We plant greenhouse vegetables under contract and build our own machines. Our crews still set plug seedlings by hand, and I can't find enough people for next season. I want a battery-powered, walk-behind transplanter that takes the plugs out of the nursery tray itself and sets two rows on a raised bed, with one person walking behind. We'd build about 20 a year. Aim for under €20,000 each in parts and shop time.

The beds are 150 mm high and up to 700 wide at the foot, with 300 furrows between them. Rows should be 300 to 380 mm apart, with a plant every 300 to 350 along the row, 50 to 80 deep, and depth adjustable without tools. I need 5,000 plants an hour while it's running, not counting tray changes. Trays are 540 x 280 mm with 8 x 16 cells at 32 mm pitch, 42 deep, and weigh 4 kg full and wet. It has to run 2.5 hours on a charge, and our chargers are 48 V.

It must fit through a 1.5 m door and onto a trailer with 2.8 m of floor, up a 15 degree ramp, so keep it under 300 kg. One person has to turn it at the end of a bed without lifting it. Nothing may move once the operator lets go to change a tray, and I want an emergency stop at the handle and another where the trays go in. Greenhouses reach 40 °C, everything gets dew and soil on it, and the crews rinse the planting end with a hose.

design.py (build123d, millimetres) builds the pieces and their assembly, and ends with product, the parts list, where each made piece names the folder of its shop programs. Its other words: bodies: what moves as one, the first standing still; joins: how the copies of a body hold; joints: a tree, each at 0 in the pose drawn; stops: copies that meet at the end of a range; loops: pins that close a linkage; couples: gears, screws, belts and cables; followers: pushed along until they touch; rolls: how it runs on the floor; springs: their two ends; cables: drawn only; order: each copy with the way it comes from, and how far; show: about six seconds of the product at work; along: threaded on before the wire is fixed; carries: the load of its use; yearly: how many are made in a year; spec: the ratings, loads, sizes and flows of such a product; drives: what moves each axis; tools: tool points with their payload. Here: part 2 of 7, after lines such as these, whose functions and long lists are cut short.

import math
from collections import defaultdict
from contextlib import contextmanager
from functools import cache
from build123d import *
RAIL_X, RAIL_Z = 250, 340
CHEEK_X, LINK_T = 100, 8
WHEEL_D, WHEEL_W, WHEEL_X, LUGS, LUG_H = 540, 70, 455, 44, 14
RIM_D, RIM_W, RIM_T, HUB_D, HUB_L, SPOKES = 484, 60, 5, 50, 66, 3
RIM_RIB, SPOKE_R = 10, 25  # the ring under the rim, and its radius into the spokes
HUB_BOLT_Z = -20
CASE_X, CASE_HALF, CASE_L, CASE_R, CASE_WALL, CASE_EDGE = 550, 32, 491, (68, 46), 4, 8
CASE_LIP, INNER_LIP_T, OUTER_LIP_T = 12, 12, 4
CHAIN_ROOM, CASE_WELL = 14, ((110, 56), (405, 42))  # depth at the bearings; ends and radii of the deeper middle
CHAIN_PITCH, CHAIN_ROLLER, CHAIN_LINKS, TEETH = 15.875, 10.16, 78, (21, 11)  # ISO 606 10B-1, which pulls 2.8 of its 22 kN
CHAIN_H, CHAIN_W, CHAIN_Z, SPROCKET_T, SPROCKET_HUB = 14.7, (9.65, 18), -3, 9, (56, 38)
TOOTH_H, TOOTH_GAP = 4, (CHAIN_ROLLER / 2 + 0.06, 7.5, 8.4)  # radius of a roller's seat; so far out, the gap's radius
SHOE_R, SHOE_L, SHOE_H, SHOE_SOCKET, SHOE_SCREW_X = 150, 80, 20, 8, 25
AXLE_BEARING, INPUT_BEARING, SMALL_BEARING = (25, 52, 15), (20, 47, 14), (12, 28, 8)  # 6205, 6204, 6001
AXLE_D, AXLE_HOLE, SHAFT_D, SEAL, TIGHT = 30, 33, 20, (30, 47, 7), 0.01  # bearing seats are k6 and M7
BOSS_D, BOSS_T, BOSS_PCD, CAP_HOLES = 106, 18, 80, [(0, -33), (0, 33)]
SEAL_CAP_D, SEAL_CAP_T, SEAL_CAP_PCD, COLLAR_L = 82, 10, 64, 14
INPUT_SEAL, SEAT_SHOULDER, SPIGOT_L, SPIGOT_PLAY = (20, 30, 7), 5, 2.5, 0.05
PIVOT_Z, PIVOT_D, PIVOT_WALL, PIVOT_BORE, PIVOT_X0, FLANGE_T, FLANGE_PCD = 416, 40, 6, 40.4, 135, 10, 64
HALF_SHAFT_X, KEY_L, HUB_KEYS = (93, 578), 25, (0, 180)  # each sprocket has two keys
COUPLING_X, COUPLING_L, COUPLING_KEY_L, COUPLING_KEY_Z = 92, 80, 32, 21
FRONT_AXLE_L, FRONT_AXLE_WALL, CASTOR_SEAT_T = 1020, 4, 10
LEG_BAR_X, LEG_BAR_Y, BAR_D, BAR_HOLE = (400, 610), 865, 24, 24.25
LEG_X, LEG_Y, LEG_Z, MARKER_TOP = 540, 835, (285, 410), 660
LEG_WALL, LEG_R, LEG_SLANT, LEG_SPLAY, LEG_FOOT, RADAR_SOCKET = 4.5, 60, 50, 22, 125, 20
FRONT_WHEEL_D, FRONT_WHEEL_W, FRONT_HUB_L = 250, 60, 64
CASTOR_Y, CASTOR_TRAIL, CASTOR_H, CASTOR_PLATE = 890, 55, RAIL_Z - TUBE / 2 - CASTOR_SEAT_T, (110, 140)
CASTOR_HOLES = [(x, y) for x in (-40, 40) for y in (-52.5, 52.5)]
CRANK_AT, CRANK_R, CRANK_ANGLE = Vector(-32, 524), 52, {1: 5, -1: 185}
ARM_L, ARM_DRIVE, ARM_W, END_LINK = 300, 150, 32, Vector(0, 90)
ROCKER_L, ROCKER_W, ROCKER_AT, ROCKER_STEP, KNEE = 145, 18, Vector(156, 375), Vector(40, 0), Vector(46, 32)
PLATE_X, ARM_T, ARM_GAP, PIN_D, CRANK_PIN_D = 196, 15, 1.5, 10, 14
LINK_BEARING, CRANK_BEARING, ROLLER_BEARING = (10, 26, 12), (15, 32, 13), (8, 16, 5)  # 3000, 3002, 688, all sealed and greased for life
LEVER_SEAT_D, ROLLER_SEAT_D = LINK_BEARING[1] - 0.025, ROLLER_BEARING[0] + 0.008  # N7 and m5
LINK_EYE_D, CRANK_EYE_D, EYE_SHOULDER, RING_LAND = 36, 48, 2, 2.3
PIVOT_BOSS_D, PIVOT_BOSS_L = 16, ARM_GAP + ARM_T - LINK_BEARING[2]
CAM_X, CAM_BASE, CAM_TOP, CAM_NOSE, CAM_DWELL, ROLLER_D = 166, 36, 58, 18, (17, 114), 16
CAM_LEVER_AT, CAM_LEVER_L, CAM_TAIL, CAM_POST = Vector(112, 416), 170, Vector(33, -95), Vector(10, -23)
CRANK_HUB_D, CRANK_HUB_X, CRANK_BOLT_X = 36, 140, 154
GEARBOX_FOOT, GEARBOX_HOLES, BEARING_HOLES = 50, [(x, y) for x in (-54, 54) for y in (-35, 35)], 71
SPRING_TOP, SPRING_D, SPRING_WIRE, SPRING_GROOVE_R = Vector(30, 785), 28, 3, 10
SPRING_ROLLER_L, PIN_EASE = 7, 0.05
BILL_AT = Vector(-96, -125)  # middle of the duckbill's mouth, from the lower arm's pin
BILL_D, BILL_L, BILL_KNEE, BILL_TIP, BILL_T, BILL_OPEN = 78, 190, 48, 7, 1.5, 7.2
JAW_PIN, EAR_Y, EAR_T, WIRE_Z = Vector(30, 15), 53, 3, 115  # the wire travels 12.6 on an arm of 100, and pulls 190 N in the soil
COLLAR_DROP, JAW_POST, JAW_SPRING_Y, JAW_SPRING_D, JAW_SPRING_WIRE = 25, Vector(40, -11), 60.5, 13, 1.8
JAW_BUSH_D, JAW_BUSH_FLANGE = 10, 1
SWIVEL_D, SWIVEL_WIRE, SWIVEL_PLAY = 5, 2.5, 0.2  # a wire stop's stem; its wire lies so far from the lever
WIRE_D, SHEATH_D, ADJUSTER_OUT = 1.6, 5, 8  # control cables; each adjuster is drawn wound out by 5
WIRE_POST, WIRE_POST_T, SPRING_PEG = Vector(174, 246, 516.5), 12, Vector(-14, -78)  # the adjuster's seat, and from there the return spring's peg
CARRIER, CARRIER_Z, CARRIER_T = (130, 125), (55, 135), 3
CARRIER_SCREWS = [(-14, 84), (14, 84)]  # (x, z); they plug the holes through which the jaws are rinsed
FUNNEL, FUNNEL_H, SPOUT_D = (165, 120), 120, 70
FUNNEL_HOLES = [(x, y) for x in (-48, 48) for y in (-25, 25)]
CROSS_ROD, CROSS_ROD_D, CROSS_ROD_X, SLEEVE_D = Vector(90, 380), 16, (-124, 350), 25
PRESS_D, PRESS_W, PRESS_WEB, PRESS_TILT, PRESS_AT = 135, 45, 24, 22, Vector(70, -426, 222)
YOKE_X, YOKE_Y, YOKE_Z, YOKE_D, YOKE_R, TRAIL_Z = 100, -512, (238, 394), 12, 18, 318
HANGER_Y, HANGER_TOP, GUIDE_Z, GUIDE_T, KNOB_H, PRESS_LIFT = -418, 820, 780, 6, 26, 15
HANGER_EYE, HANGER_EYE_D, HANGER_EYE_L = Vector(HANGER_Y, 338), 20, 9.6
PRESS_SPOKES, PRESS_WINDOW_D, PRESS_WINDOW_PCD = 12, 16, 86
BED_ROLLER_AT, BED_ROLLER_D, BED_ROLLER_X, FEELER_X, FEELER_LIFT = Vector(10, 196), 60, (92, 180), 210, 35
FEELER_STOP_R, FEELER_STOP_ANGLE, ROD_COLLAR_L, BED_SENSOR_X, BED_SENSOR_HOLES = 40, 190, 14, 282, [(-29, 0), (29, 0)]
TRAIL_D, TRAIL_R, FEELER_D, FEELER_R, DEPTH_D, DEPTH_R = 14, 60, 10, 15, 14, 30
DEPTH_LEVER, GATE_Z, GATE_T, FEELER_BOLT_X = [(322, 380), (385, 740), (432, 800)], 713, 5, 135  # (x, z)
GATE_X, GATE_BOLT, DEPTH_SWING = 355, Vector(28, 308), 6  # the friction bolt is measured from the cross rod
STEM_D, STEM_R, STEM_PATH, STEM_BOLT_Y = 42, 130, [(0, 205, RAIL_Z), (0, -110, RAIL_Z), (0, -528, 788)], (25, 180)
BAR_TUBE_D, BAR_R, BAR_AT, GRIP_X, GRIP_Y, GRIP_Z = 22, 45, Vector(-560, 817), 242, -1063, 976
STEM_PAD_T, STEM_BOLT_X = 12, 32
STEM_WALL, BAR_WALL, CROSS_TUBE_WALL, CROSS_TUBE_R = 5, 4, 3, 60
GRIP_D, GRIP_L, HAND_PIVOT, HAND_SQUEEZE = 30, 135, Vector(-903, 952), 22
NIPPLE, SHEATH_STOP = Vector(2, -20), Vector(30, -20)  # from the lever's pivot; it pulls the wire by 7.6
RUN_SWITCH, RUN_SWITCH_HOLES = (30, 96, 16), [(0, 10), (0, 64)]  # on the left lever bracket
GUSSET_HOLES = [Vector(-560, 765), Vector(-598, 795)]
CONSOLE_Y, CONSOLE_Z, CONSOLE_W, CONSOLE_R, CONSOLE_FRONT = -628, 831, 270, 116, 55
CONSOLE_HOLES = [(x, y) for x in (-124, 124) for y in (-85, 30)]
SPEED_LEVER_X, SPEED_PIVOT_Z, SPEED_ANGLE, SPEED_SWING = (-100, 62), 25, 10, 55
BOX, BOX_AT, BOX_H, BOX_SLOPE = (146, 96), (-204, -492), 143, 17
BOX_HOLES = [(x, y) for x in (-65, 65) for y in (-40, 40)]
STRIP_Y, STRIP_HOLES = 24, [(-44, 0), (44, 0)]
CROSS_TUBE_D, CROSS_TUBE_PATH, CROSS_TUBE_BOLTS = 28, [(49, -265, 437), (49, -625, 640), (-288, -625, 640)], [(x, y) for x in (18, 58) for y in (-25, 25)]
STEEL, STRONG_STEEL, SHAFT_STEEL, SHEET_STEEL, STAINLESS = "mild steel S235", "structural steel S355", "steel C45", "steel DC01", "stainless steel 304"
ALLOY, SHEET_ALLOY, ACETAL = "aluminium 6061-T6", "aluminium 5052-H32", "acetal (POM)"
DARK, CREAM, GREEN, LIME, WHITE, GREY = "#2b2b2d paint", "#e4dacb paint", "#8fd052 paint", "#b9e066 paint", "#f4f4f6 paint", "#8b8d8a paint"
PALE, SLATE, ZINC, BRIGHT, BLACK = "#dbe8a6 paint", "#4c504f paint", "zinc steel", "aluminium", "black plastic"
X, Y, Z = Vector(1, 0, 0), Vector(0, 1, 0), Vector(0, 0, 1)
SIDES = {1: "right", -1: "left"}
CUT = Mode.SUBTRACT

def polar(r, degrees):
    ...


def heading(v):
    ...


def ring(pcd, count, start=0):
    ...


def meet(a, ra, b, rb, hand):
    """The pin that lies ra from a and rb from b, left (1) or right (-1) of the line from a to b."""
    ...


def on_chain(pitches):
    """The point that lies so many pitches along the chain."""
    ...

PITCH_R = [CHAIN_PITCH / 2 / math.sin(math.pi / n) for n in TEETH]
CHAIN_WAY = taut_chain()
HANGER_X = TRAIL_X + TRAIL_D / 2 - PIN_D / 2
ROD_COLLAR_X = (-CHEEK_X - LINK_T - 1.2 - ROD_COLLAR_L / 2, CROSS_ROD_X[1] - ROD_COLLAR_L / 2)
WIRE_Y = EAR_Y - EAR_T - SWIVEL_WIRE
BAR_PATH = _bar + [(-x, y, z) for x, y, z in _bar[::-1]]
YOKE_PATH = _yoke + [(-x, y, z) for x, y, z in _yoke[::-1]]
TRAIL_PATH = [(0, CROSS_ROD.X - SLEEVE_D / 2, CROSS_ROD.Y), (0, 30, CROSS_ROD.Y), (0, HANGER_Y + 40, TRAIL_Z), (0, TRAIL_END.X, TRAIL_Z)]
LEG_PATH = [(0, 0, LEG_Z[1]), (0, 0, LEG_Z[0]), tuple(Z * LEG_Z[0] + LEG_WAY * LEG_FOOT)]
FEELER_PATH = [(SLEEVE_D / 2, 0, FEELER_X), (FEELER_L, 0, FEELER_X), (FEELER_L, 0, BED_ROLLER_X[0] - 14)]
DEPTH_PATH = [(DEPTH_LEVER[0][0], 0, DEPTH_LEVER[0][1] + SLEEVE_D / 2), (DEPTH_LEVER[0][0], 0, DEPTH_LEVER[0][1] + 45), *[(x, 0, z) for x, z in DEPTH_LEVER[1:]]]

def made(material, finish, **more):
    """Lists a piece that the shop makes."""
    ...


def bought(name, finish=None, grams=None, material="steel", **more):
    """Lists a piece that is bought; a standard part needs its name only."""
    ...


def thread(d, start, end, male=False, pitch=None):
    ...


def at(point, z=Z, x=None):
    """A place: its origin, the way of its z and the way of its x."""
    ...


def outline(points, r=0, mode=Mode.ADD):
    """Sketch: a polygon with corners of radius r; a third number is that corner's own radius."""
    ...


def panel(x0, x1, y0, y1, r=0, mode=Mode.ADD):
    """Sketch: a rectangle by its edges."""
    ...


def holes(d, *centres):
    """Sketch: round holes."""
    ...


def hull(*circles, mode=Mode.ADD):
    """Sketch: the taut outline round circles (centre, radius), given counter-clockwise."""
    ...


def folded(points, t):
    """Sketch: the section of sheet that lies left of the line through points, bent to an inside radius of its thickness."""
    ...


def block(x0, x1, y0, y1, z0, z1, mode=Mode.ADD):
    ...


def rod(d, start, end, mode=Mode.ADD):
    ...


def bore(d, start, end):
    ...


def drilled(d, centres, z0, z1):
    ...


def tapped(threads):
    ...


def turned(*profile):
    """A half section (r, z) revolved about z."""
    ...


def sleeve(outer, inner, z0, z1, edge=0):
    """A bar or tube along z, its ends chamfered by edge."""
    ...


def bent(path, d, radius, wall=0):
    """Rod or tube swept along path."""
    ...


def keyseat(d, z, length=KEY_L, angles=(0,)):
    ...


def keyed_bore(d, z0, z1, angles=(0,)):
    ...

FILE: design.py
def seal_housing(d, thick, edge, pcd, hole):
    """Its spigot centres it on the axle's bearing seat."""
    r, seat, floor, spigot = d / 2, SEAL[1] / 2, thick - SEAL[2] - 1, (AXLE_BEARING[1] - SPIGOT_PLAY) / 2 - SEAT_SHOULDER
    with BuildPart() as p:
        turned((AXLE_HOLE / 2, -SPIGOT_L), (spigot - 0.5, -SPIGOT_L), (spigot, 0.5 - SPIGOT_L), (spigot, 0), (r, 0), (r, thick - edge), (r - edge, thick),
               (seat + 0.5, thick), (seat, thick - 0.5), (seat, floor), (AXLE_HOLE / 2, floor))
        drilled(hole, ring(pcd, 3, 60), 0, thick)
    return p.part


@made(ALLOY, GREEN)
def make_seal_boss():
    return seal_housing(BOSS_D, BOSS_T, 4, BOSS_PCD, 6.6)


@made(ALLOY, GREEN)
def make_seal_cap():
    return seal_housing(SEAL_CAP_D, SEAL_CAP_T, 3, SEAL_CAP_PCD, 5.5)


def shaft_seal(shaft, outer, wide):
    ri, ro = shaft / 2, outer / 2
    with BuildPart() as p:
        turned((ri, 1), (ri + 1.5, 1), (ri + 1.5, wide - 2), (ro - 1.5, wide - 2), (ro - 1.5, 0), (ro, 0), (ro, wide), (ri, wide))
    return p.part


@bought("shaft seal 30 x 47 x 7", "black rubber", 14, "rubber NBR")
def make_axle_seal():
    return shaft_seal(*SEAL)


@bought("shaft seal 20 x 30 x 7", "black rubber", 6, "rubber NBR")
def make_input_seal():
    return shaft_seal(*INPUT_SEAL)


@bought("straight cone-head grease nipple M6 x 1", ZINC, 3, threads=[thread(6, (0, 0, 0), (0, 0, -5.5), True)])
def make_grease_nipple():
    with BuildPart() as p:
        with BuildSketch():
            RegularPolygon(3.5, 6, major_radius=False)
        extrude(amount=3)
        turned((0, -5.5), (3, -5.5), (3, 3), (2.45, 4.4), (2.45, 5.8), (3.25, 6.8), (3.25, 7.9), (1.6, 10.5), (0, 10.5))
    return p.part


@bought("ISO2338 5x12")
def make_case_dowel():
    return dowel(5, 12)


@made(SHAFT_STEEL, "blackened steel")
def make_half_shaft():
    with BuildPart() as p:
        sleeve(SHAFT_D + TIGHT, 0, HALF_SHAFT_X[0] - CASE_X, HALF_SHAFT_X[1] - CASE_X, 1)
        keyseat(SHAFT_D, 0, angles=HUB_KEYS)
        keyseat(SHAFT_D, COUPLING_X + COUPLING_KEY_Z - CASE_X, COUPLING_KEY_L)
    return p.part


HUB_Z = WHEEL_X - CASE_X
AXLE_SHOULDER = CHAIN_ROOM + AXLE_BEARING[2]


@made(SHAFT_STEEL, ZINC)
def make_wheel_axle():
    end, r, seat = HUB_Z - HUB_L / 2, AXLE_D / 2 - 0.02, (AXLE_BEARING[0] + TIGHT) / 2
    with BuildPart() as p:
        turned((0, end), (r - 1, end), (r, end + 1), (r, -AXLE_SHOULDER), (seat, -AXLE_SHOULDER), (seat, AXLE_SHOULDER - 2), (seat - 1, AXLE_SHOULDER - 1),
               (7.98, AXLE_SHOULDER - 1), (7.98, 62.5), (6.5, 64), (0, 64))
        keyseat(AXLE_BEARING[0], 0, angles=HUB_KEYS)
        bore(10.2, (0, -AXLE_D, HUB_Z + HUB_BOLT_Z), (0, AXLE_D, HUB_Z + HUB_BOLT_Z))
    return p.part


@made(STAINLESS, "stainless steel")
def make_axle_collar():
    """The outer seal runs on it."""
    with BuildPart() as p:
        sleeve(AXLE_D - 0.04, 0, 0, COLLAR_L, 1)
        drilled(16, [(0, 0)], 0, COLLAR_L)
    return p.part


def sprocket_blank(k):
    """Its hub fills the room between the bearings, and touches their inner rings only."""
    shaft = (AXLE_BEARING, INPUT_BEARING)[k][0]
    nose, hub, tip = shaft / 2 + 4.25, SPROCKET_HUB[k] / 2, PITCH_R[k] + TOOTH_H
    low, high = [[(shaft / 2 + 0.01, s * CHAIN_ROOM), (nose, s * CHAIN_ROOM), (nose, s * (CHAIN_ROOM - 1)), (hub, s * (CHAIN_ROOM - 1)),
                  (hub, CHAIN_Z + s * SPROCKET_T / 2), (tip - 4, CHAIN_Z + s * SPROCKET_T / 2), (tip, CHAIN_Z + s * (SPROCKET_T / 2 - 1.5))] for s in (-1, 1)]
    with BuildPart() as p:
        turned(*low, *high[::-1])
    return p.part


def sprocket(k, shaft):
    seat, out, mouth = TOOTH_GAP
    with BuildPart() as p:
        add(sprocket_blank(k))
        with BuildSketch(Plane.XY.offset(CHAIN_Z)):
            with PolarLocations(PITCH_R[k], TEETH[k]):
                hull(((0, 0), seat), ((out, 0), mouth))
        extrude(amount=SPROCKET_T / 2, both=True, mode=CUT)
        keyed_bore(shaft, -CHAIN_ROOM, CHAIN_ROOM, HUB_KEYS)
    return p.part


@made(SHAFT_STEEL, "blackened steel")
def make_wheel_sprocket():
    return sprocket(0, AXLE_BEARING[0])


@made(SHAFT_STEEL, "blackened steel")
def make_input_sprocket():
    return sprocket(1, SHAFT_D)


@bought("roller chain 10B-1, simplex, 78 pitches", "grey steel", 1150)
def make_case_chain():
    edges, done = [], 0
    for length, a, b, k in CHAIN_WAY:
        edges.append(Edge.make_line(a, b) if k is None else Edge.make_three_point_arc(a, on_chain(done + length / 2), b))
        done += length
    outside, inside = [Face(Wire(edges).offset_2d(s * CHAIN_H / 2)) for s in SIDES]
    with BuildPart() as p:
        with BuildSketch(Plane.XY.offset(CHAIN_W[0] / 2), Plane.XY.offset(-CHAIN_W[1] / 2)):  # the link plates as two bands
            add(outside)
            add(inside, mode=CUT)
        extrude(amount=(CHAIN_W[1] - CHAIN_W[0]) / 2)
        with Locations(*[on_chain(k) for k in range(CHAIN_LINKS)]):
            Cylinder(CHAIN_ROLLER / 2, CHAIN_W[0] + 2)
    return p.part


@made("PA12", "white plastic")
def make_chain_shoe():
    """Tensions the lower run. It stands on the tips of two screws, which are set from under the case."""
    with BuildPart() as p:
        with BuildSketch():
            with Locations((0, -SHOE_R)):
                Circle(SHOE_R)
            panel(-SHOE_L / 2, SHOE_L / 2, -SHOE_H, 1, 3, Mode.INTERSECT)
        extrude(amount=CHAIN_ROOM - 1, both=True)
        for s in SIDES:
            bore(6.3, *[(s * SHOE_SCREW_X, y - SHOE_H, -INNER_LIP_T / 2) for y in (0, SHOE_SOCKET)])
    return p.part


@made(STEEL, SLATE)
def make_wheel_hub():
    with BuildPart() as p:
        sleeve(HUB_D, AXLE_D, -HUB_L / 2, HUB_L / 2, 1)
        bore(10.2, (0, -HUB_D, HUB_BOLT_Z), (0, HUB_D, HUB_BOLT_Z))
    return p.part


@made(STEEL, SLATE)
def make_wheel_spider():
    """Its ring stiffens the rim between the spokes. The rim is closed round it, and welded to it along both sides."""
    reach = RIM_D / 2 - RIM_T
    with BuildPart() as p:
        with BuildSketch() as shape:
            Circle(reach)
            Circle(reach - RIM_RIB, mode=CUT)
            with PolarLocations(0, SPOKES):
                outline([(0, -30), (reach + 5, -18), (reach + 5, 18), (0, 30)])
            Circle(55)
            Circle(reach, mode=Mode.INTERSECT)
            fillet([v for v in shape.vertices() if abs(Vector(v).length - reach + RIM_RIB) < 0.1], SPOKE_R)
            holes(HUB_D + 0.2, (0, 0))
        extrude(amount=5, both=True)
    return p.part


@made(STRONG_STEEL, SLATE)
def make_wheel_rim():
    with BuildPart() as p:
        sleeve(RIM_D, RIM_D - 2 * RIM_T, -RIM_W / 2, RIM_W / 2)
    return p.part


@made("rubber NR", "#5a463c rubber")
def make_tyre():
    seat, crown, half = RIM_D / 2, WHEEL_D / 2 - LUG_H, WHEEL_W / 2
    with BuildPart() as p:
        turned((seat, -RIM_W / 2), (crown - 8, -half), (WHEEL_D / 2, 6 - half, 8), (WHEEL_D / 2, half - 6, 8), (crown - 8, half), (seat, RIM_W / 2))
        with BuildSketch():
            with PolarLocations(crown, LUGS, 180 / LUGS):
                outline([(0, -8, 3), (LUG_H + 2, -12), (LUG_H + 2, 12), (0, 8, 3)])
        extrude(amount=half, both=True, mode=CUT)
    return p.part


@made(STEEL, GREEN)
def make_leg_clamp():
    """The leg bar passes along x and is pinned by a bolt; the leg passes along z and is set by a screw."""
    leg = LEG_Y - LEG_BAR_Y
    with BuildPart() as p:
        block(-20, 20, leg - 24, 20, -20, 20)
        bore(BAR_HOLE, (-20, 0, 0), (20, 0, 0))
        bore(BAR_HOLE, (0, leg, -20), (0, leg, 20))
        bore(8.5, (0, 0, -20), (0, 0, 20))
        bore(8, (0, leg - 24, 0), (0, leg, 0))
    return p.part


@made(STEEL, ZINC)
def make_front_leg():
    """Carries the sighting rod, and points down at the last pass's track; the right one carries the travel sensor."""
    with BuildPart() as p:
        bent(LEG_PATH, BAR_D, LEG_R, LEG_WALL)
        bore(6, (0, 0, LEG_Z[1] - 12), (0, BAR_D, LEG_Z[1] - 12))
    return p.part


@made(STRONG_STEEL, DARK)
def make_castor_seat():
    """Welded under the front axle."""
    with BuildPart() as p:
        with BuildSketch():
            RectangleRounded(*CASTOR_PLATE, 12)
            holes(11, *CASTOR_HOLES)
        extrude(amount=CASTOR_SEAT_T)
    return p.part


@made(STEEL, DARK)
def make_sighting_rod():
    with BuildPart() as p:
        sleeve(14, 10, 0, MARKER_TOP - LEG_Z[1] + 25)
    return p.part


@bought(CASTOR := "swivel castor 250 x 60 with solid rubber tyre, height 310, plate 140 x 110, 250 kg", ZINC, 700)
def make_castor_plate():
    with BuildPart() as p:
        with BuildSketch(Plane.XY.offset(CASTOR_H)):
            RectangleRounded(*CASTOR_PLATE, 12)
            holes(11, *CASTOR_HOLES)
        extrude(amount=-4)
        turned(*[(r, CASTOR_H - z) for r, z in ((0, 4), (44, 4), (44, 14), (15, 14), (15, 28.2), (28, 28.2), (28, 34), (0, 34))])  # king pin and ball races
    return p.part


@bought(CASTOR, ZINC, 1500)
def make_castor_fork():
    top, half, axle = CASTOR_H - 14.1, FRONT_HUB_L / 2 + 0.2, Vector(-CASTOR_TRAIL, FRONT_WHEEL_D / 2)
    with BuildPart() as p:
        sleeve(96, 30.1, top - 14, top)
        with BuildSketch(Plane.YZ.offset(half), Plane.YZ.offset(-half - 4)):
            outline([(-30, top - 10), (axle.X - 22, axle.Y - 18, 14), (axle.X + 14, axle.Y - 18, 14), (30, top - 60, 40), (30, top - 10)])
        extrude(amount=4)
        rod(20, across(-half - 12, axle), across(half + 12, axle))
    return p.part


@bought(CASTOR, "black rubber", 1700, "rubber")
def make_front_tyre():
    with BuildPart() as p:
        turned((90, -FRONT_WHEEL_W / 2), (FRONT_WHEEL_D / 2, -FRONT_WHEEL_W / 2, 20), (FRONT_WHEEL_D / 2, FRONT_WHEEL_W / 2, 20), (90, FRONT_WHEEL_W / 2))
    return p.part


@bought(CASTOR, SLATE, 1000, "PP")
def make_front_disc():
    half = [(10.02, FRONT_HUB_L / 2), (20, FRONT_HUB_L / 2), (24, 5), (80, 5), (86, 28), (90, 28)]
    with BuildPart() as p:
        turned(*half, *[(r, -z) for r, z in half[::-1]])
    return p.part


# ======== Planters

@bought(PLANTER_MOTOR := "brushless motor 48 V 400 W with absolute encoder and 50:1 worm gearbox, hollow shaft 20", SLATE, 4600, "die-cast aluminium")
def make_planter_motor():
    with BuildPart() as p:
        with BuildSketch(Plane.YZ):
            panel(-50, 50, -GEARBOX_FOOT, 72, 14)
        extrude(amount=38, both=True)
        block(-66, 66, -48, 48, -GEARBOX_FOOT, 8 - GEARBOX_FOOT)
        rod(56, (0, 50, 40), (0, 70, 40))
        block(-30, 30, 70, 195, 10, 70)
        bore(35.1, (-38, 0, 0), (38, 0, 0))
        bore(67, (-10.05, 0, 0), (10.05, 0, 0))
        drilled(9, GEARBOX_HOLES, -GEARBOX_FOOT, 0)
    return p.part


@bought(PLANTER_MOTOR, "steel", 500)
def make_planter_output():
    with BuildPart() as p:
        sleeve(35, 0, -40, 40)
        sleeve(66, 0, -10, 10)  # the worm wheel
        keyed_bore(SHAFT_D, -40, 40)
    return p.part


@bought(FLANGE_BEARING := "oval flange bearing unit KFL004, bore 20", BRIGHT, 110, "zinc")
def make_bearing_flange():
    with BuildPart() as p:
        with BuildSketch():
            for end in ring(BEARING_HOLES, 2, 90):
                hull(((0, 0), 27.5), (end, 9.5))
            holes(9, *ring(BEARING_HOLES, 2, 90))
        extrude(amount=8)
        sleeve(50, 0, 0, 16)
        drilled(28.1, [(0, 0)], 0, 16)
    return p.part


@bought(FLANGE_BEARING, "steel", 60, threads=(INSERT_THREADS := [thread(5, (14, 0, 20), (9, 0, 20))]))
def make_bearing_insert():
    with BuildPart() as p:
        sleeve(28, SHAFT_D + 0.02, 1, 24)
        tapped(INSERT_THREADS)
    return p.part


@made(SHAFT_STEEL, "blackened steel")
def make_crank_shaft():
    with BuildPart() as p:
        sleeve(SHAFT_D - 0.02, 0, -PLATE_X, PLATE_X, 1)
        keyseat(SHAFT_D, 0)
        for s in SIDES:
            bore(6.1, polar(SHAFT_D, CRANK_ANGLE[s]) + Z * s * CRANK_BOLT_X, polar(-SHAFT_D, CRANK_ANGLE[s]) + Z * s * CRANK_BOLT_X)
    return p.part


@made(STEEL, ZINC)
def make_crank_hub():
    with BuildPart() as p:
        sleeve(CRANK_HUB_D, SHAFT_D, 0, PLATE_X - CRANK_HUB_X, 0.5)
        bore(6.1, (-CRANK_HUB_D, 0, CRANK_BOLT_X - CRANK_HUB_X), (CRANK_HUB_D, 0, CRANK_BOLT_X - CRANK_HUB_X))
    return p.part


@made(STEEL, ZINC)
def make_crank_web():
    with BuildPart() as p:
        with BuildSketch():
            hull(((0, 0), 24), ((CRANK_R, 0), 14))
            holes(SHAFT_D + 2, (0, 0))
            holes(CRANK_PIN_D, (CRANK_R, 0))
        extrude(amount=LINK_T)
    return p.part


@made(STEEL, ZINC)
def make_jaw_cam():
    """Opens the jaws at the bottom of the stroke and holds them open until they are above the plant."""
    with BuildPart() as p:
        with BuildSketch():
            Circle(CAM_TOP)
            outline([(0, 0), *[polar(2 * CAM_TOP, a) for a in CAM_DWELL]], mode=Mode.INTERSECT)
            for a in CAM_DWELL:
                hull(((0, 0), CAM_BASE), (polar(CAM_TOP - CAM_NOSE, a), CAM_NOSE))
            holes(CRANK_HUB_D + 0.2, (0, 0))
        extrude(amount=LINK_T)
    return p.part


SPRING_SEAT = RAIL_X - PLATE_X - LINK_T
CRANK_CLIP_Z, ROLLER_CLIP_Z = ARM_GAP + ARM_T, SPRING_SEAT + SPRING_ROLLER_L / 2


@made(STRONG_STEEL, ZINC)
def make_crank_pin():
    """Plug-welded into the web. Nothing rubs on it: the bearings of the lower arm and of the spring's roller sit tight, each between a shoulder and a clip."""
    r, seat, neck = (CRANK_PIN_D - PIN_EASE) / 2, (CRANK_BEARING[0] + TIGHT) / 2, ROLLER_SEAT_D / 2
    collar, near, far = CRANK_BEARING[0] / 2 + RING_LAND, CRANK_CLIP_Z, ROLLER_CLIP_Z
    first, second = near - CRANK_BEARING[2], far - ROLLER_BEARING[2]
    with BuildPart() as p:
        turned((0, -LINK_T), (r - 2, -LINK_T), (r, 2 - LINK_T), (r, 0), (collar, 0), (collar, first), (seat, first), (seat, near), (6, near), (6, near + 1.35), (7, near + 1.35),
               (7, second - 6), (5.2, second - 3), (5.2, second), (neck, second), (neck, far), (3, far), (3, far + 0.75), (3.5, far + 0.75), (3.5, far + 3), (3, far + 3.5), (0, far + 3.5))
    return p.part


@made("phosphor bronze", "bronze")
def make_spring_roller():
    """Stands still in the balance spring's hook, on a sealed bearing."""
    end, seat, floor = SPRING_ROLLER_L / 2, (ROLLER_BEARING[1] - TIGHT) / 2, SPRING_ROLLER_L / 2 - ROLLER_BEARING[2]
    half = [(SPRING_GROOVE_R + 2.5, end), (SPRING_GROOVE_R + 2.5, 2), (SPRING_GROOVE_R, 2)]
    with BuildPart() as p:
        turned((7, -end), (7, floor), (seat, floor), (seat, end - 0.5), (seat + 0.5, end), *half, *[(r, -z) for r, z in half[::-1]])
    return p.part


def e_clip(groove, outside, thick):
    with BuildPart() as p:
        sleeve(outside, groove, 0, thick)
        block(0, outside, -0.43 * groove, 0.43 * groove, 0, thick, CUT)
    return p.part


@bought("DIN6799 12")
def make_crank_clip():
    return e_clip(12, 23, 1.3)


@bought("DIN6799 6")
def make_roller_clip():
    return e_clip(6, 12, 0.7)


def link_eyes(length, crank=None):
    """Place, outside diameter and bearing of each eye."""
    return [(0, LINK_EYE_D, LINK_BEARING), (length, LINK_EYE_D, LINK_BEARING), *([(crank, CRANK_EYE_D, CRANK_BEARING)] if crank else [])]


def link(length, width, crank=None):
    """The shoulders lie inboard of the bearings, so the link is captive between them and the plates that it joins."""
    with BuildPart() as p:
        with BuildSketch() as shape:
            panel(0, length, -width / 2, width / 2)
            for x, eye, _ in link_eyes(length, crank):
                with Locations((x, 0)):
                    Circle(eye / 2)
            fillet([v for v in shape.vertices() if abs(v.Y) > 1], 10)
        extrude(amount=ARM_T)
        for x, _, (_, outer, wide) in link_eyes(length, crank):
            drilled(outer - 2 * EYE_SHOULDER, [(x, 0)], 0, ARM_T)
            drilled(outer - 2 * TIGHT, [(x, 0)], ARM_T - wide, ARM_T)
            with Locations((x, 0, ARM_T - 0.25)):
                Cone(outer / 2 - TIGHT, outer / 2 - TIGHT + 0.5, 0.5, mode=CUT)
    return p.part


@made(ALLOY, BRIGHT)
def make_lower_arm():
    return link(ARM_L, ARM_W, ARM_DRIVE)


@made(ALLOY, BRIGHT)
def make_upper_arm():
    return link(ARM_L, ARM_W)


@made(ALLOY, BRIGHT)
def make_rocker():
    return link(ROCKER_L, ROCKER_W)


@made(STEEL, ZINC)
def make_knee():
    with BuildPart() as p:
        with BuildSketch():
            hull(((0, 0), 16), (KNEE + ROCKER_STEP, 16), (END_LINK, 16))
            holes(PIVOT_BOSS_D + 0.2, (0, 0), END_LINK, KNEE, KNEE + ROCKER_STEP)
        extrude(amount=LINK_T)
    return p.part


@made(STEEL, ZINC)
def make_cam_lever():
    with BuildPart() as p:
        with BuildSketch():
            hull(((0, 0), LINK_EYE_D / 2), ((CAM_LEVER_L, 0), 9))
            hull(((0, 0), LINK_EYE_D / 2), (CAM_TAIL, 8))
            holes(LEVER_SEAT_D, (0, 0))
            holes(6, (CAM_LEVER_L, 0))  # 6 H7 for the KR16's stud
            holes(SWIVEL_D + SWIVEL_PLAY, CAM_TAIL)
            holes(4, CAM_POST)
        extrude(amount=LINK_T)
    return p.part


@bought("sealed cam follower KR16", "steel", 19, threads=[thread(6, (0, 0, -8), (0, 0, -16), True)])
def make_cam_roller():
    with BuildPart() as p:
        turned((0, -16), (3, -16), (3, 0), (6, 0), (6, 0.6), (ROLLER_D / 2, 0.6), (ROLLER_D / 2, 11.6), (0, 11.6))
    return p.part


def sealed_ring(size, outer):
    """The balls are drawn with the inner ring, and the two seals with the outer"""
    ri, ro, wide = size[0] / 2, size[1] / 2, size[2]
    lip, land = ri + RING_LAND, ro - RING_LAND
    half = ([(ro, 0), (land, 0), (land, 0.5), (lip + 0.05, 0.5), (lip + 0.05, 1.95), (lip + 2.05, 1.95)] if outer else [(ri, 0), (lip, 0), (lip, 2), (lip + 2, 2)])
    with BuildPart() as p:
        turned(*half, *[(r, wide - z) for r, z in half[::-1]])
    return p.part


# The two rows bear a tilt of about 22 N m in a link and 45 N m on the crank; 100 N across the duckbill's tip asks 16 and 26.
@bought(BEARING_3000 := "sealed double-row angular contact ball bearing 3000-2RS, 10 x 26 x 12", "steel", 16)
def make_link_bearing_outer():
    return sealed_ring(LINK_BEARING, True)


@bought(BEARING_3000, "steel", 10)
def make_link_bearing_inner():
    return sealed_ring(LINK_BEARING, False)


@bought(BEARING_3002 := "sealed double-row angular contact ball bearing 3002-2RS, 15 x 32 x 13", "steel", 24)
def make_crank_bearing_outer():
    return sealed_ring(CRANK_BEARING, True)


@bought(BEARING_3002, "steel", 16)
def make_crank_bearing_inner():
    return sealed_ring(CRANK_BEARING, False)


def wire_stop(lever):
    """Its stem swivels in a lever, behind a clip; the wire passes through its barrel along x, under the tip of its screw."""
    r, groove = SWIVEL_D / 2, -lever - SWIVEL_PLAY
    with BuildPart() as p:
        turned((0, groove - 2.2), (r - 0.4, groove - 2.2), (r, groove - 1.8), (r, groove - 0.75), (2, groove - 0.75), (2, groove), (r, groove), (r, 0),
               (4.5, 0), (4.5, 8), (2, 8), (2, 8.5), (3.5, 8.5), (3.5, 11), (0, 11))  # barrel and screw as one
        socket(2.5, 11, 2)
        bore(WIRE_D + 0.2, (-5, 0, SWIVEL_WIRE), (5, 0, SWIVEL_WIRE))
    return p.part


@bought("swivel wire stop with M4 pinch screw for 1.6 wire, stem 5 for a 3 lever", "brass", 6, "brass")
def make_jaw_wire_stop():
    return wire_stop(EAR_T)


@bought("swivel wire stop with M4 pinch screw for 1.6 wire, stem 5 for an 8 lever", "brass", 7, "brass")
def make_lever_wire_stop():
    return wire_stop(LINK_T)


@bought("DIN6799 4")
def make_swivel_clip():
    return e_clip(4, 9, 0.7)


@bought("control cable adjuster M6 x 24 for 5 sheath", "brass", 7, "brass", threads=[thread(6, (0, 0, 0), (0, 0, -24), True)])
def make_cable_adjuster():
    with BuildPart() as p:
        turned((1.3, -24), (3, -24), (3, 0), (4.5, 0), (4.5, 10), (SHEATH_D / 2 + 0.1, 10), (SHEATH_D / 2 + 0.1, 2), (1.3, 2))
    return p.part


def shoulder_screw(d, length, screw, reach, head, high):
    with BuildPart() as p:
        turned((0, -reach), (screw / 2, -reach), (screw / 2, 0), (d / 2 - 0.02, 0), (d / 2 - 0.02, length), (head / 2, length), (head / 2, length + high), (0, length + high))
        socket(d / 2, length + high, high / 2)
    return p.part


@bought("shoulder screw ISO 7379 10 x 10, M8, with locking patch", "blackened steel", 21, threads=[thread(8, (0, 0, 0), (0, 0, -13), True)])
def make_pivot_screw():
    return shoulder_screw(PIN_D, 10, 8, 13, 16, 7)


@bought(SMALL_SHOULDER := "shoulder screw 5 x 10, M4, with locking patch", "blackened steel", 4, threads=(SMALL_THREADS := [thread(4, (0, 0, 0), (0, 0, -8), True)]))
def make_spring_post():
    return shoulder_screw(5, 10, 4, 8, 9, 4)


def crank_pin_at(s):
    return CRANK_AT + polar(CRANK_R, CRANK_ANGLE[s])


def balance_spring_ends(s):
    """From under the roller's groove to the hole of the lug."""
    way = (SPRING_TOP - crank_pin_at(s)).normalized()
    return crank_pin_at(s) - way * (SPRING_GROOVE_R + SPRING_WIRE / 2), SPRING_TOP - way * 0.9


def hooked_coil(outer, wire, ends):
    r, length = (outer - wire) / 2, (ends[1] - ends[0]).length
    with BuildPart() as p:
        sleeve(outer, outer - 2 * wire, 1.6 * r, length - 1.6 * r)  # the coils as a tube
        with Locations(at(Z * r, Y, -Z), at(Z * (length - r), Y, Z)):
            Torus(r, wire / 2)  # the open hooks as rings
        block(-outer, outer, -outer, outer, 0, length, Mode.INTERSECT)  # it ends at the middle of each hook's wire
    return p.part


# Each right and left spring is one and the same part, drawn at the length at which it stands
@made("spring steel", ZINC)
def make_right_balance_spring():
    return hooked_coil(SPRING_D, SPRING_WIRE, balance_spring_ends(1))


@made("spring steel", ZINC)
def make_left_balance_spring():
    return hooked_coil(SPRING_D, SPRING_WIRE, balance_spring_ends(-1))


def cam_lever_angle(s):
    return heading(meet(CRANK_AT, (CAM_TOP if s < 0 else CAM_BASE) + ROLLER_D / 2, CAM_LEVER_AT, CAM_LEVER_L, -1) - CAM_LEVER_AT)


def return_spring_ends(s):
    """From behind the screw in the cam lever's tail to behind the one in the wire post."""
    post, peg = CAM_LEVER_AT + CAM_POST.rotate(Axis.Z, cam_lever_angle(s)), Vector(WIRE_POST.Y, WIRE_POST.Z) + SPRING_PEG
    way = (peg - post).normalized()
    return [Vector(s * x, v.X, v.Y) for x, v in ((WIRE_POST.X - 2.2, post - way * 3.15), (WIRE_POST.X - 11.5, peg + way * 3.15))]


def return_spring(s):
    return hooked_coil(9, 1.3, return_spring_ends(s))


@made(STAINLESS, "stainless steel")
def make_right_return_spring():
    return return_spring(1)


@made(STAINLESS, "stainless steel")
def make_left_return_spring():
    return return_spring(-1)

@made(STEEL, ZINC)
def make_carrier_half():
    """Two make a box, open below, whose long walls hold the jaw pins; drawn about the duckbill's mouth."""
    (w, d), (low, top), t = [v / 2 for v in CARRIER], CARRIER_Z, CARRIER_T
    edge = 2 * t + 1
    with BuildPart() as p:
        with BuildSketch(Plane.XZ.offset(d)):
            outline([(edge - w, top - edge), (edge - w, low - 8), (-41, 3, 3), (-18, 3), (-18, 42, 8), (18, 42, 8), (18, 3), (41, 3, 3), (w, low - 8), (w, top - edge)])
            holes(8.4, *[(s * JAW_PIN.X, JAW_PIN.Y) for s in SIDES])
            holes(5, *CARRIER_SCREWS)
        extrude(amount=-t)
        with BuildSketch(Plane.YZ):
            folded([(0, top), (-d, top), (-d, top - 10)], t)
        extrude(amount=w - edge, both=True)
        with BuildSketch(Plane.XY.offset(low - 8)):
            folded([(-w, d - t), (-w, -d), (10 - w, -d)], t)
        extrude(amount=top - edge - low + 8)
        drilled(SPOUT_D + 1, [(0, 0)], low, top)
        drilled(4.5, FUNNEL_HOLES, low, top)
        bore(6.4, (-w, WIRE_Y, WIRE_Z), (0, WIRE_Y, WIRE_Z))  # the inboard one takes the cable adjuster
    return p.part


@made(STEEL, ZINC)
def make_carrier_lug():
    """Drawn about the lower arm's pin."""
    wall = BILL_AT.X + CARRIER[1] / 2
    with BuildPart() as p:
        with BuildSketch():
            outline([(wall, -66), (15, -15, 12), (15, END_LINK.Y + 15, 14), (-15, END_LINK.Y + 15, 12), (wall, 4)])
            holes(PIVOT_BOSS_D + 0.2, (0, 0), END_LINK)
        extrude(amount=LINK_T)
    return p.part


@made("PA12", "#bdb9ba plastic")
def make_funnel():
    wall = 2
    with BuildPart() as p:
        for z, size in ((0, (SPOUT_D, SPOUT_D)), (FUNNEL_H, FUNNEL)):
            with BuildSketch(Plane.XY.offset(z)):
                RectangleRounded(*size, 33 if z == 0 else 10)
        loft()
        with BuildSketch():
            RectangleRounded(110, SPOUT_D + 6, 8)
        extrude(amount=3)
        for x, y in FUNNEL_HOLES:
            rod(10, (x, y, 0), (x, y, 13))
        sleeve(SPOUT_D - 0.4, 0, 21 - CARRIER_Z[1], 0)
        for z, size in ((0, (SPOUT_D, SPOUT_D)), (FUNNEL_H, FUNNEL)):
            with BuildSketch(Plane.XY.offset(z)):
                RectangleRounded(size[0] - 2 * wall, size[1] - 2 * wall, (33 if z == 0 else 10) - wall)
        loft(mode=CUT)
        drilled(SPOUT_D - 0.4 - 2 * wall, [(0, 0)], -CARRIER_Z[1], 0)
        drilled(3.3, FUNNEL_HOLES, 0, 13)
    return p.part


def bill_section(inset):
    """Sketch: half the duckbill's outline, a short cylinder that runs into a cone."""
    r = BILL_D / 2 - inset
    outline([(0, 0), (r, 0), (r, -BILL_KNEE, 200 - inset), (BILL_TIP - inset, -BILL_L), (0, -BILL_L)])


@made(STAINLESS, "stainless steel")
def make_jaw():
    with BuildPart() as p:
        for inset, mode in ((0, Mode.ADD), (BILL_T, CUT)):
            with BuildSketch(Plane.XZ):
                bill_section(inset)
            revolve(axis=Axis.Z, mode=mode)
        split(bisect_by=Plane.YZ.offset(0.2))  # play between the trimmed rims
    return p.part


@made(STAINLESS, "stainless steel")
def make_jaw_collar():
    """Half a collar with two hinge ears. One rises to the arm that the wire pulls; its knuckle works in the fork of the other jaw's, so both open alike."""
    px, pz = JAW_PIN.X, JAW_PIN.Y
    with BuildPart() as p:
        with BuildSketch(Plane.YZ.offset(10)):
            folded([(-EAR_Y, -18), (-EAR_Y, -COLLAR_DROP), (EAR_Y, -COLLAR_DROP), (EAR_Y, -18)], EAR_T)
        extrude(amount=39)
        drilled(BILL_D, [(0, 0)], -COLLAR_DROP, 0)
        for s in SIDES:
            with BuildSketch(Plane.XZ.offset(-s * (EAR_Y - EAR_T / 2))):
                if s > 0:
                    outline([(10, -18), (49, -18), (49, 0), (px + 12, 32), (px + 8, WIRE_Z + 8, 6), (px - 8, WIRE_Z + 8, 6), (px - 10, 32, 6), (10, pz + 11)])
                    panel(0, 10, pz - 3.75, pz + 3.75)
                    with Locations((0, pz)):
                        Circle(5)
                    holes(SWIVEL_D + SWIVEL_PLAY, (px, WIRE_Z))
                else:
                    outline([(10, -18), (49, -18), (49, 0), (px + 12, pz + 11, 6), (-2.5, pz + 11), (-2.5, pz - 11), (10, pz - 11)])
                    panel(-3, 7, pz - 5.15, pz + 5.15, mode=CUT)
                holes(JAW_BUSH_D, JAW_PIN)
                holes(4, JAW_POST)
            extrude(amount=EAR_T / 2, both=True)
    return p.part


@bought("flanged plain bush 8 x 10 x 5.5, flange 15, plastic", "grey plastic", 0.4, "PA6")
def make_jaw_bush():
    """Runs dry, and bears soil and rinsing."""
    r, end = JAW_BUSH_D / 2, JAW_BUSH_FLANGE - 5.5
    with BuildPart() as p:
        turned((4.04, end), (r - 0.3, end), (r, end + 0.5), (r, 0), (7.5, 0), (7.5, JAW_BUSH_FLANGE), (4.04, JAW_BUSH_FLANGE))
    return p.part


CLIP_Z = CARRIER[1] / 2 + 0.4


@made(STAINLESS, "stainless steel")
def make_jaw_pin():
    half = [(4, CLIP_Z), (3, CLIP_Z), (3, CLIP_Z + 0.8), (4, CLIP_Z + 0.8), (4, CLIP_Z + 3.5), (3.5, CLIP_Z + 4), (0, CLIP_Z + 4)]
    with BuildPart() as p:
        turned(*half, *[(r, -z) for r, z in half[::-1]])
    return p.part


@bought("DIN6799 6")
def make_jaw_clip():
    return e_clip(6, 12, 0.7)


@made(ACETAL, "white plastic")
def make_jaw_spacer():
    with BuildPart() as p:
        sleeve(14, 8.2, 0, CARRIER[1] / 2 - CARRIER_T - EAR_Y - JAW_BUSH_FLANGE - 0.4)
    return p.part


def jaw_spring_ends(opening):
    """(x, z): from behind one jaw's post to behind the other's."""
    hook = JAW_PIN + (JAW_POST - JAW_PIN).rotate(Axis.Z, opening) + X * (2.5 + JAW_SPRING_WIRE / 2)
    return [Vector(s * hook.X, hook.Y) for s in SIDES]


# Two tension springs under the hinges pull 59 N each when shut and 77 N when open; they close the tips with 15 N.
@made(STAINLESS, "stainless steel")
def make_right_jaw_spring():
    return hooked_coil(JAW_SPRING_D, JAW_SPRING_WIRE, jaw_spring_ends(0))


@made(STAINLESS, "stainless steel")
def make_left_jaw_spring():
    return hooked_coil(JAW_SPRING_D, JAW_SPRING_WIRE, jaw_spring_ends(BILL_OPEN))


# ======== Press wheels and bed roller

@made(STRONG_STEEL, ZINC)
def make_cross_rod():
    with BuildPart() as p:
        sleeve(CROSS_ROD_D, 0, *CROSS_ROD_X)
        for x in (FEELER_BOLT_X, *ROD_COLLAR_X):
            bore(5.2, (0, -10, x), (0, 10, x))
    return p.part


@bought("flanged plain bush 16 x 18 x 9", "grey plastic", 1, "PA6")
def make_rod_bush():
    r = CROSS_ROD_D / 2
    with BuildPart() as p:
        turned((r + 0.04, -LINK_T), (r + 1, -LINK_T), (r + 1, 0), (12, 0), (12, 1), (r + 0.04, 1))
    return p.part


def rod_sleeve(z0, z1, *bolts):
    with BuildPart() as p:
        sleeve(SLEEVE_D, CROSS_ROD_D + 0.2, z0, z1, 0.5)
        for z in bolts:
            bore(5.2, (0, -SLEEVE_D, z), (0, SLEEVE_D, z))
    return p.part


@made(ACETAL, BLACK)
def make_arm_spacer():
    return rod_sleeve(-45.8, 45.8)


@made(STEEL, SLATE)
def make_press_boss():
    return rod_sleeve(46, CHEEK_X - 0.2)


@made(STRONG_STEEL, SLATE)
def make_trailing_arm():
    with BuildPart() as p:
        bent(TRAIL_PATH, TRAIL_D, TRAIL_R)
    return p.part


@made(STRONG_STEEL, SLATE)
def make_press_yoke():
    with BuildPart() as p:
        bent(YOKE_PATH, YOKE_D, YOKE_R)
    return p.part


@made(STEEL, SLATE)
def make_press_weight():
    with BuildPart() as p:
        turned((0, 0), (19, 0), (22, 3), (22, 36), (24, 38), (24, 48), (16, 56), (0, 56))
        drilled(6, [(0, 0)], 42, 56)  # its screw holds further weights
    return p.part


@made(STEEL, SLATE)
def make_hanger_lug():
    """Welded to the side of the trailing arm; drawn about the hanger's pivot."""
    foot = TRAIL_Z - TRAIL_D / 2 - HANGER_EYE.Y
    with BuildPart() as p:
        with BuildSketch():
            outline([(-18, foot), (18, foot), (10, 10, 8), (-10, 10, 8)])
            holes(8, (0, 0))
        extrude(amount=LINK_T)
    return p.part


@made(STEEL, SLATE)
def make_hanger_eye():
    with BuildPart() as p:
        sleeve(HANGER_EYE_D, PIN_D + 0.2, -HANGER_EYE_L / 2, HANGER_EYE_L / 2)
    return p.part


@made(STEEL, SLATE)
def make_hanger_rod():
    """Hinged on the arm, so that the knob above its guide and the nut below load it only along its length."""
    with BuildPart() as p:
        sleeve(8, 0, 0, HANGER_TOP - HANGER_EYE.Y - HANGER_EYE_D / 2)
    return p.part


def hanger_stop_z():
    """The top of the nut that meets the guide when the arm has lifted fully."""
    rod_way = Vector(HANGER_Y, GUIDE_Z - GUIDE_T) - CROSS_ROD - (HANGER_EYE - CROSS_ROD).rotate(Axis.Z, -PRESS_LIFT)
    return HANGER_EYE.Y + rod_way.length - NUTS[8][0] / 2 * abs(rod_way.X / rod_way.Y)


@bought("star knob 40, M8 through", BLACK, 25, "PA6", threads=[thread(8, (0, 0, 0), (0, 0, KNOB_H))])
def make_hanger_knob():
    with BuildPart() as p:
        turned((4, 0), (9, 0), (9, 10), (20, 14), (20, KNOB_H, 4), (4, KNOB_H))
        drilled(12, ring(44, 6), 0, KNOB_H)
    return p.part


SCRAPER_GAP = PRESS_AT.Y - YOKE_Y + YOKE_D / 2


@made(STEEL, SLATE)
def make_scraper():
    """Hangs behind its wheel, whose middle is the origin; the blade stops just short of the tread."""
    with BuildPart() as p:
        with BuildSketch(Plane.YZ):
            folded([(-PRESS_D / 2 + 1, -20), (-SCRAPER_GAP, -20), (-SCRAPER_GAP, 105)], 2)
        extrude(amount=PRESS_W / 2, both=True)
        for s in SIDES:
            block(s * 9, s * PRESS_W, -2 * SCRAPER_GAP, 0, 0, 105, CUT)
    return p.part


@made(ALLOY, "#a3a5a2 paint")
def make_press_wheel():
    r, w, web, seat = PRESS_D / 2, PRESS_W / 2, PRESS_WEB / 2, (SMALL_BEARING[1] - TIGHT) / 2
    half = [(r, w - 3), (r - 3, w), (r - 12, w), (r - 15, w - 6), (34, w - 6), (30, web), (seat + 0.5, web), (seat, web - 0.5), (seat, web - SMALL_BEARING[2]), (12, web - SMALL_BEARING[2])]
    with BuildPart() as p:
        turned(*half, *[(x, -z) for x, z in half[::-1]])
        drilled(PRESS_WINDOW_D, ring(PRESS_WINDOW_PCD, PRESS_SPOKES), -w, w)
    return p.part


@made(STEEL, SLATE)
def make_yoke_collar():
    with BuildPart() as p:
        sleeve(16.5, YOKE_D + 0.1, 0, 12)
    return p.part


@made(STAINLESS, "stainless steel")
def make_bearing_spacer():
    with BuildPart() as p:
        sleeve(16.5, YOKE_D + 0.1, 0, PRESS_WEB - 2 * SMALL_BEARING[2])
    return p.part


@made(STEEL, SLATE)
def make_feeler_boss():
    return rod_sleeve(CHEEK_X + LINK_T + 1.2, FEELER_X + 10, FEELER_BOLT_X)


@made(STEEL, SLATE)
def make_feeler_fork():
    """Its prongs meet the head of a screw in the cheek at both ends of the feeler's swing."""
    head, reach = CAP_HEAD[8] / 2, FEELER_STOP_R + 10
    low, high = [[Vector(r, s * side).rotate(Axis.Z, a) for r, side in ((0, 17), (reach, 17), (reach, head), (FEELER_STOP_R - 12, head))] for s, a in ((-1, 0), (1, FEELER_LIFT))]
    with BuildPart() as p:
        with BuildSketch():
            outline(low + high[::-1])
            Circle(18)
            holes(SLEEVE_D + 0.2, (0, 0))
        extrude(amount=5)
    return p.part


@made(STEEL, ZINC)
def make_rod_collar():
    return rod_sleeve(-ROD_COLLAR_L / 2, ROD_COLLAR_L / 2, 0)


@made(STRONG_STEEL, SLATE)
def make_feeler_arm():
    with BuildPart() as p:
        bent(FEELER_PATH, FEELER_D, FEELER_R)
    return p.part


@made(STEEL, SLATE)
def make_feeler_collar():
    with BuildPart() as p:
        sleeve(18, FEELER_D + 0.2, 0, 6)
    return p.part


@made(ACETAL, "#f0e2d2 plastic")
def make_bed_roller():
    with BuildPart() as p:
        sleeve(BED_ROLLER_D, FEELER_D + 0.2, 0, BED_ROLLER_X[1] - BED_ROLLER_X[0], 1)
    return p.part


@made(STEEL, DARK)
def make_depth_boss():
    return rod_sleeve(BED_SENSOR_X, CROSS_ROD_X[1] - ROD_COLLAR_L - 0.2)


@made(STEEL, DARK)
def make_sensor_plate():
    with BuildPart() as p:
        with BuildSketch():
            for end in BED_SENSOR_HOLES:
                hull(((0, 0), 22), (end, 8))
            holes(SLEEVE_D + 0.2, (0, 0))
            holes(4, *BED_SENSOR_HOLES)
        extrude(amount=6)
    return p.part


@made(STEEL, DARK)
def make_depth_shoe():
    """Welded to the front of the depth lever; it rubs on the gate. Drawn about its friction bolt."""
    front = DEPTH_D / 2 - GATE_BOLT.X
    with BuildPart() as p:
        with BuildSketch():
            folded([(0, 11), (0, front), (30, front)], 3)
        extrude(amount=14, both=True)
        bore(6.4, (0, 0, 0), (3, 0, 0))
    return p.part


@made(STRONG_STEEL, DARK)
def make_depth_lever():
    """Sets the depth: it turns the bed sensor's case, and the height cylinder holds the sensor at its null."""
    with BuildPart() as p:
        bent(DEPTH_PATH, DEPTH_D, DEPTH_R)
    return p.part


def grip(outer, inner, length):
    """Open at z = 0."""
    with BuildPart() as p:
        turned((inner / 2, 0), (outer / 2 - 2, 0), (outer / 2, length, outer / 4), (0, length), (0, length - 5), (inner / 2, length - 5))
    return p.part


@bought("push-on lever grip 22 x 55 for 14 rod", "black rubber", 14, "rubber")
def make_depth_grip():
    return grip(22, DEPTH_D - 0.4, 55)


@bought(BED_SENSOR := "hollow-shaft Hall angle sensor 24 V, bore 16", BLACK, 60, "PA6")
def make_bed_sensor():
    with BuildPart() as p:
        with BuildSketch():
            SlotOverall(72, 14)
            holes(4.5, *BED_SENSOR_HOLES)
        extrude(amount=4)
        sleeve(44, 0, 0, 16)
        drilled(26.1, [(0, 0)], 0, 16)
    return p.part


@bought(BED_SENSOR, "steel", 50, threads=(SENSOR_THREADS := [thread(5, (0, 13, 22), (0, 7, 22))]))
def make_bed_sensor_rotor():
    with BuildPart() as p:
        sleeve(26, CROSS_ROD_D + 0.04, 0.2, 28)
        tapped(SENSOR_THREADS)
    return p.part


# ======== Handle

@made(STRONG_STEEL, CREAM)
def make_handle_stem():
    with BuildPart() as p:
        bent(STEM_PATH, STEM_D, STEM_R, STEM_WALL)
    return p.part


@made(STEEL, CREAM)
def make_stem_pad():
    """Welded under the stem, across it, so that the tube needs no hole."""
    with BuildPart() as p:
        with BuildSketch():
            RectangleRounded(2 * STEM_BOLT_X + 24, 36, 8)
            holes(10, *ring(2 * STEM_BOLT_X, 2))
        extrude(amount=STEM_PAD_T)
    return p.part


@made(STEEL, CREAM)
def make_stem_gusset():
    """Joins the stem to the handlebar, which lies in its notch; drawn about that notch."""
    top, r = CONSOLE_Z - 3, BAR_TUBE_D / 2 + 0.1
    with BuildPart() as p:
        with BuildSketch():
            with Locations(-BAR_AT):
                outline([(-450, 655, 10), (-410, 690, 10), (-458, GUIDE_Z - 32), (-400, GUIDE_Z - 20), (-400, GUIDE_Z - GUIDE_T), (-490, GUIDE_Z - GUIDE_T), (-525, top), (-640, top), (-625, 780, 20)])
                holes(14, *GUSSET_HOLES)
            hull(((0, 0), r), ((0, 30), r), mode=CUT)
        extrude(amount=4)
    return p.part


@made(STEEL, CREAM)
def make_hanger_guide():
    with BuildPart() as p:
        with BuildSketch():
            panel(-HANGER_X - 13, HANGER_X + 13, -30, 20, 8)
            holes(8.6, *ring(2 * HANGER_X, 2))
        extrude(amount=GUIDE_T)
    return p.part


CROSS_TUBE_WAY = (Vector(CROSS_TUBE_PATH[1]) - Vector(CROSS_TUBE_PATH[0])).normalized()
CROSS_TUBE_FOOT = at(Vector(CROSS_TUBE_PATH[0]) - X * (CROSS_TUBE_D / 2 + 6), X, CROSS_TUBE_WAY)


@made(STEEL, CREAM)
def make_stem_bracket():
    with BuildPart() as p:
        with BuildSketch():
            outline([(-342, 415), (-250, 400), (-235, 490), (-315, 575), (-342, 550)], 8)
            holes(8, *[tuple((CROSS_TUBE_FOOT * Pos(*v)).position)[1:] for v in CROSS_TUBE_BOLTS])
        extrude(amount=LINK_T)
    return p.part


@made(STEEL, ZINC)
def make_cross_tube_foot():
    with BuildPart() as p:
        with BuildSketch():
            panel(6, 70, -37, 37, 8)
            holes(9, *CROSS_TUBE_BOLTS)
        extrude(amount=6)
    return p.part


@made(STEEL, ZINC)
def make_rear_cross_tube():
    with BuildPart() as p:
        bent(CROSS_TUBE_PATH, CROSS_TUBE_D, CROSS_TUBE_R, CROSS_TUBE_WALL)
    return p.part


def end_plug(d, wall):
    r = d / 2 - wall + 0.03
    with BuildPart() as p:
        turned((0, 0), (r - 2, 0), (r - 2, -10), (r - 1, -10), (r, -8), (r, 0), (d / 2, 0), (d / 2, 3, 2), (0, 3))
    return p.part


@bought("ribbed end plug for 28 x 3 tube", "grey plastic", 4, "LDPE")
def make_tube_plug():
    return end_plug(CROSS_TUBE_D, CROSS_TUBE_WALL)


@bought("ribbed end plug for 40 x 6 tube", BLACK, 7, "LDPE")
def make_rock_plug():
    return end_plug(PIVOT_D, PIVOT_WALL)


@bought("ribbed end plug for 14 x 2 tube", BLACK, 1, "LDPE")
def make_rod_plug():
    return end_plug(14, 2)


@bought("ribbed end plug for 24 x 4.5 tube", BLACK, 2, "LDPE")
def make_leg_plug():
    return end_plug(BAR_D, LEG_WALL)


def grommet(hole, plate):
    r = hole / 2
    with BuildPart() as p:
        turned((r - 2, -2), (r, -2), (r + 0.9, -0.5), (r + 0.9, 0), (r, 0), (r, plate), (r + 3, plate), (r + 3, plate + 2), (r - 2, plate + 2))
    return p.part


@bought("grommet for a 20 hole in 3 plate", "black rubber", 2, "rubber")
def make_console_grommet():
    return grommet(20, 3)


@bought("grommet for a 14 hole in 4 plate", "black rubber", 2, "rubber")
def make_gusset_grommet():
    return grommet(14, 4)


@made(STRONG_STEEL, CREAM)
def make_handlebar():
    with BuildPart() as p:
        bent(BAR_PATH, BAR_TUBE_D, BAR_R, BAR_WALL)
    return p.part


@bought("ribbed handlebar grip 30 x 135 for 22 tube", "black rubber", 55, "rubber")
def make_handle_grip():
    r, tight = GRIP_D / 2, BAR_TUBE_D / 2 - 0.3
    ribs = [point for z in range(50, 125, 12) for point in ((r, z), (r - 1, z + 1.5), (r, z + 3))]
    with BuildPart() as p:
        turned((tight, 0), (r, 0), *ribs, (r, GRIP_L, 5), (0, GRIP_L), (0, GRIP_L - 5), (tight, GRIP_L - 5))
    return p.part


HAND_DROP = GRIP_Z - HAND_PIVOT.Y


@made(SHEET_STEEL, CREAM)
def make_lever_bracket():
    """Straddles the handlebar; drawn about the lever's pivot."""
    w, top = BAR_TUBE_D / 2 + 2, HAND_DROP + BAR_TUBE_D / 2 + 12
    with BuildPart() as p:
        with BuildSketch(Plane.XZ.offset(18)):
            folded([(w, -28), (w, top), (-w, top), (-w, -28)], 2)
        extrude(amount=-100)
        with BuildSketch(Plane.YZ):
            outline([(SHEATH_STOP.X + 6, -28), (82, -28), (82, HAND_DROP - 6), (SHEATH_STOP.X + 6, HAND_DROP - 6, 8)])
            Circle(3.1)
            with Locations((55, HAND_DROP + 2)):
                Circle(4)  # for a plug weld
        extrude(amount=w, both=True, mode=CUT)
        drilled(3.3, RUN_SWITCH_HOLES, top - 2, top)
    return p.part


@bought("hold-to-run switch with thumb paddle, two channels, 24 V 1 A, IP65", "#efe9df plastic", 60, "PA6")
def make_run_switch():
    """The drives have power only while the left hand holds its paddle down, 2 m from the tray: nothing moves while that is changed."""
    wide, long, high = RUN_SWITCH
    with BuildPart() as p:
        with BuildSketch():
            panel(-wide / 2, wide / 2, -22, long - 22, 4)
        extrude(amount=high)
        chamfer(p.edges().group_by(Axis.Z)[-1], 1.5)
        block(-11, 11, -46, -21, 4, 10)  # the paddle, drawn at rest
        drilled(4.5, RUN_SWITCH_HOLES, 0, high)
        drilled(9, RUN_SWITCH_HOLES, 7, high)
    return p.part


@made(STEEL, CREAM)
def make_sheath_stop():
    with BuildPart() as p:
        Box(12, 12, BAR_TUBE_D)
        bore(6, (-6, 0, 0), (6, 0, 0))
    return p.part


@made("PA12", BLACK)
def make_hand_lever():
    """Its nose rests under the handlebar; squeezed, its heel pulls the wire until its knee meets the grip."""
    heel, knee = (0, -16), Vector(-64, HAND_DROP - GRIP_D / 2 - 6).rotate(Axis.Z, HAND_SQUEEZE)
    with BuildPart() as p:
        with BuildSketch():
            hull(((0, 0), 10), (heel, 12))
            hull((heel, 12), (knee, 6))
            hull((knee, 6), ((-105, -40), 5))
            hull(((-105, -40), 5), ((-135, -62), 5))
            hull(((0, 0), 10), ((24, HAND_DROP - BAR_TUBE_D / 2 - 5), 5))
            with Locations((-135, -62)):
                Circle(7)
        extrude(amount=7, both=True)
        Cylinder(9, BAR_TUBE_D - 0.8)
        drilled(6.3, [(0, 0), NIPPLE], -BAR_TUBE_D, BAR_TUBE_D)
        block(NIPPLE.X - 1, 14, -30, NIPPLE.Y + 1.2, -1.2, 1.2, CUT)
        block(NIPPLE.X - 1, NIPPLE.X + 1, -30, NIPPLE.Y, 0, 8, CUT)  # the wire is threaded in here
    return p.part


BOX_OFF = (BOX_AT[0], BOX_AT[1] - CONSOLE_Y)
CONSOLE_WAYS = [BOX_OFF, (0, -45)]


@made(STEEL, CREAM)
def make_console_plate():
    w, (bx, by), (bw, bd) = CONSOLE_W / 2, BOX_OFF, [v / 2 for v in BOX]
    with BuildPart() as p:
        with BuildSketch():
            outline([(-w, -CONSOLE_R), (w, -CONSOLE_R), (w, CONSOLE_FRONT), (90, 100), (-60, 100), (bx + bw, by + bd), (bx - bw, by + bd), (bx - bw, by - bd), (-110, by - bd), (-110, CONSOLE_FRONT), (-w, CONSOLE_FRONT)], 8)
            holes(4.5, *CONSOLE_HOLES, *[(bx + x, by + y) for x, y in BOX_HOLES], *[(bx + x, by + STRIP_Y) for x, _ in STRIP_HOLES])
            holes(5.5, *[(x + 28, s * 32) for x in SPEED_LEVER_X for s in SIDES])
            holes(20, *CONSOLE_WAYS)
        extrude(amount=3)
    return p.part


def console_body(inset, step, x0, x1):
    r, front = CONSOLE_R - step - inset, CONSOLE_FRONT - step - inset
    with BuildPart() as p:
        with BuildSketch(Plane.YZ.offset(x0 + inset)):
            Ellipse(r, r - 2)
            panel(-r - 1, 0, 0, r, mode=Mode.INTERSECT)
            outline([(-r, 0), (-r, -20), (front, -20), (front, r - 2, 25 - inset), (0, r - 2), (0, 0)])
        extrude(amount=x1 - x0 - 2 * inset)
        fillet([e for f in p.faces().filter_by(Axis.X) for e in f.edges() if e.center().Z > -19], 12 - inset)
        split(bisect_by=Plane.XY)
    return p.part
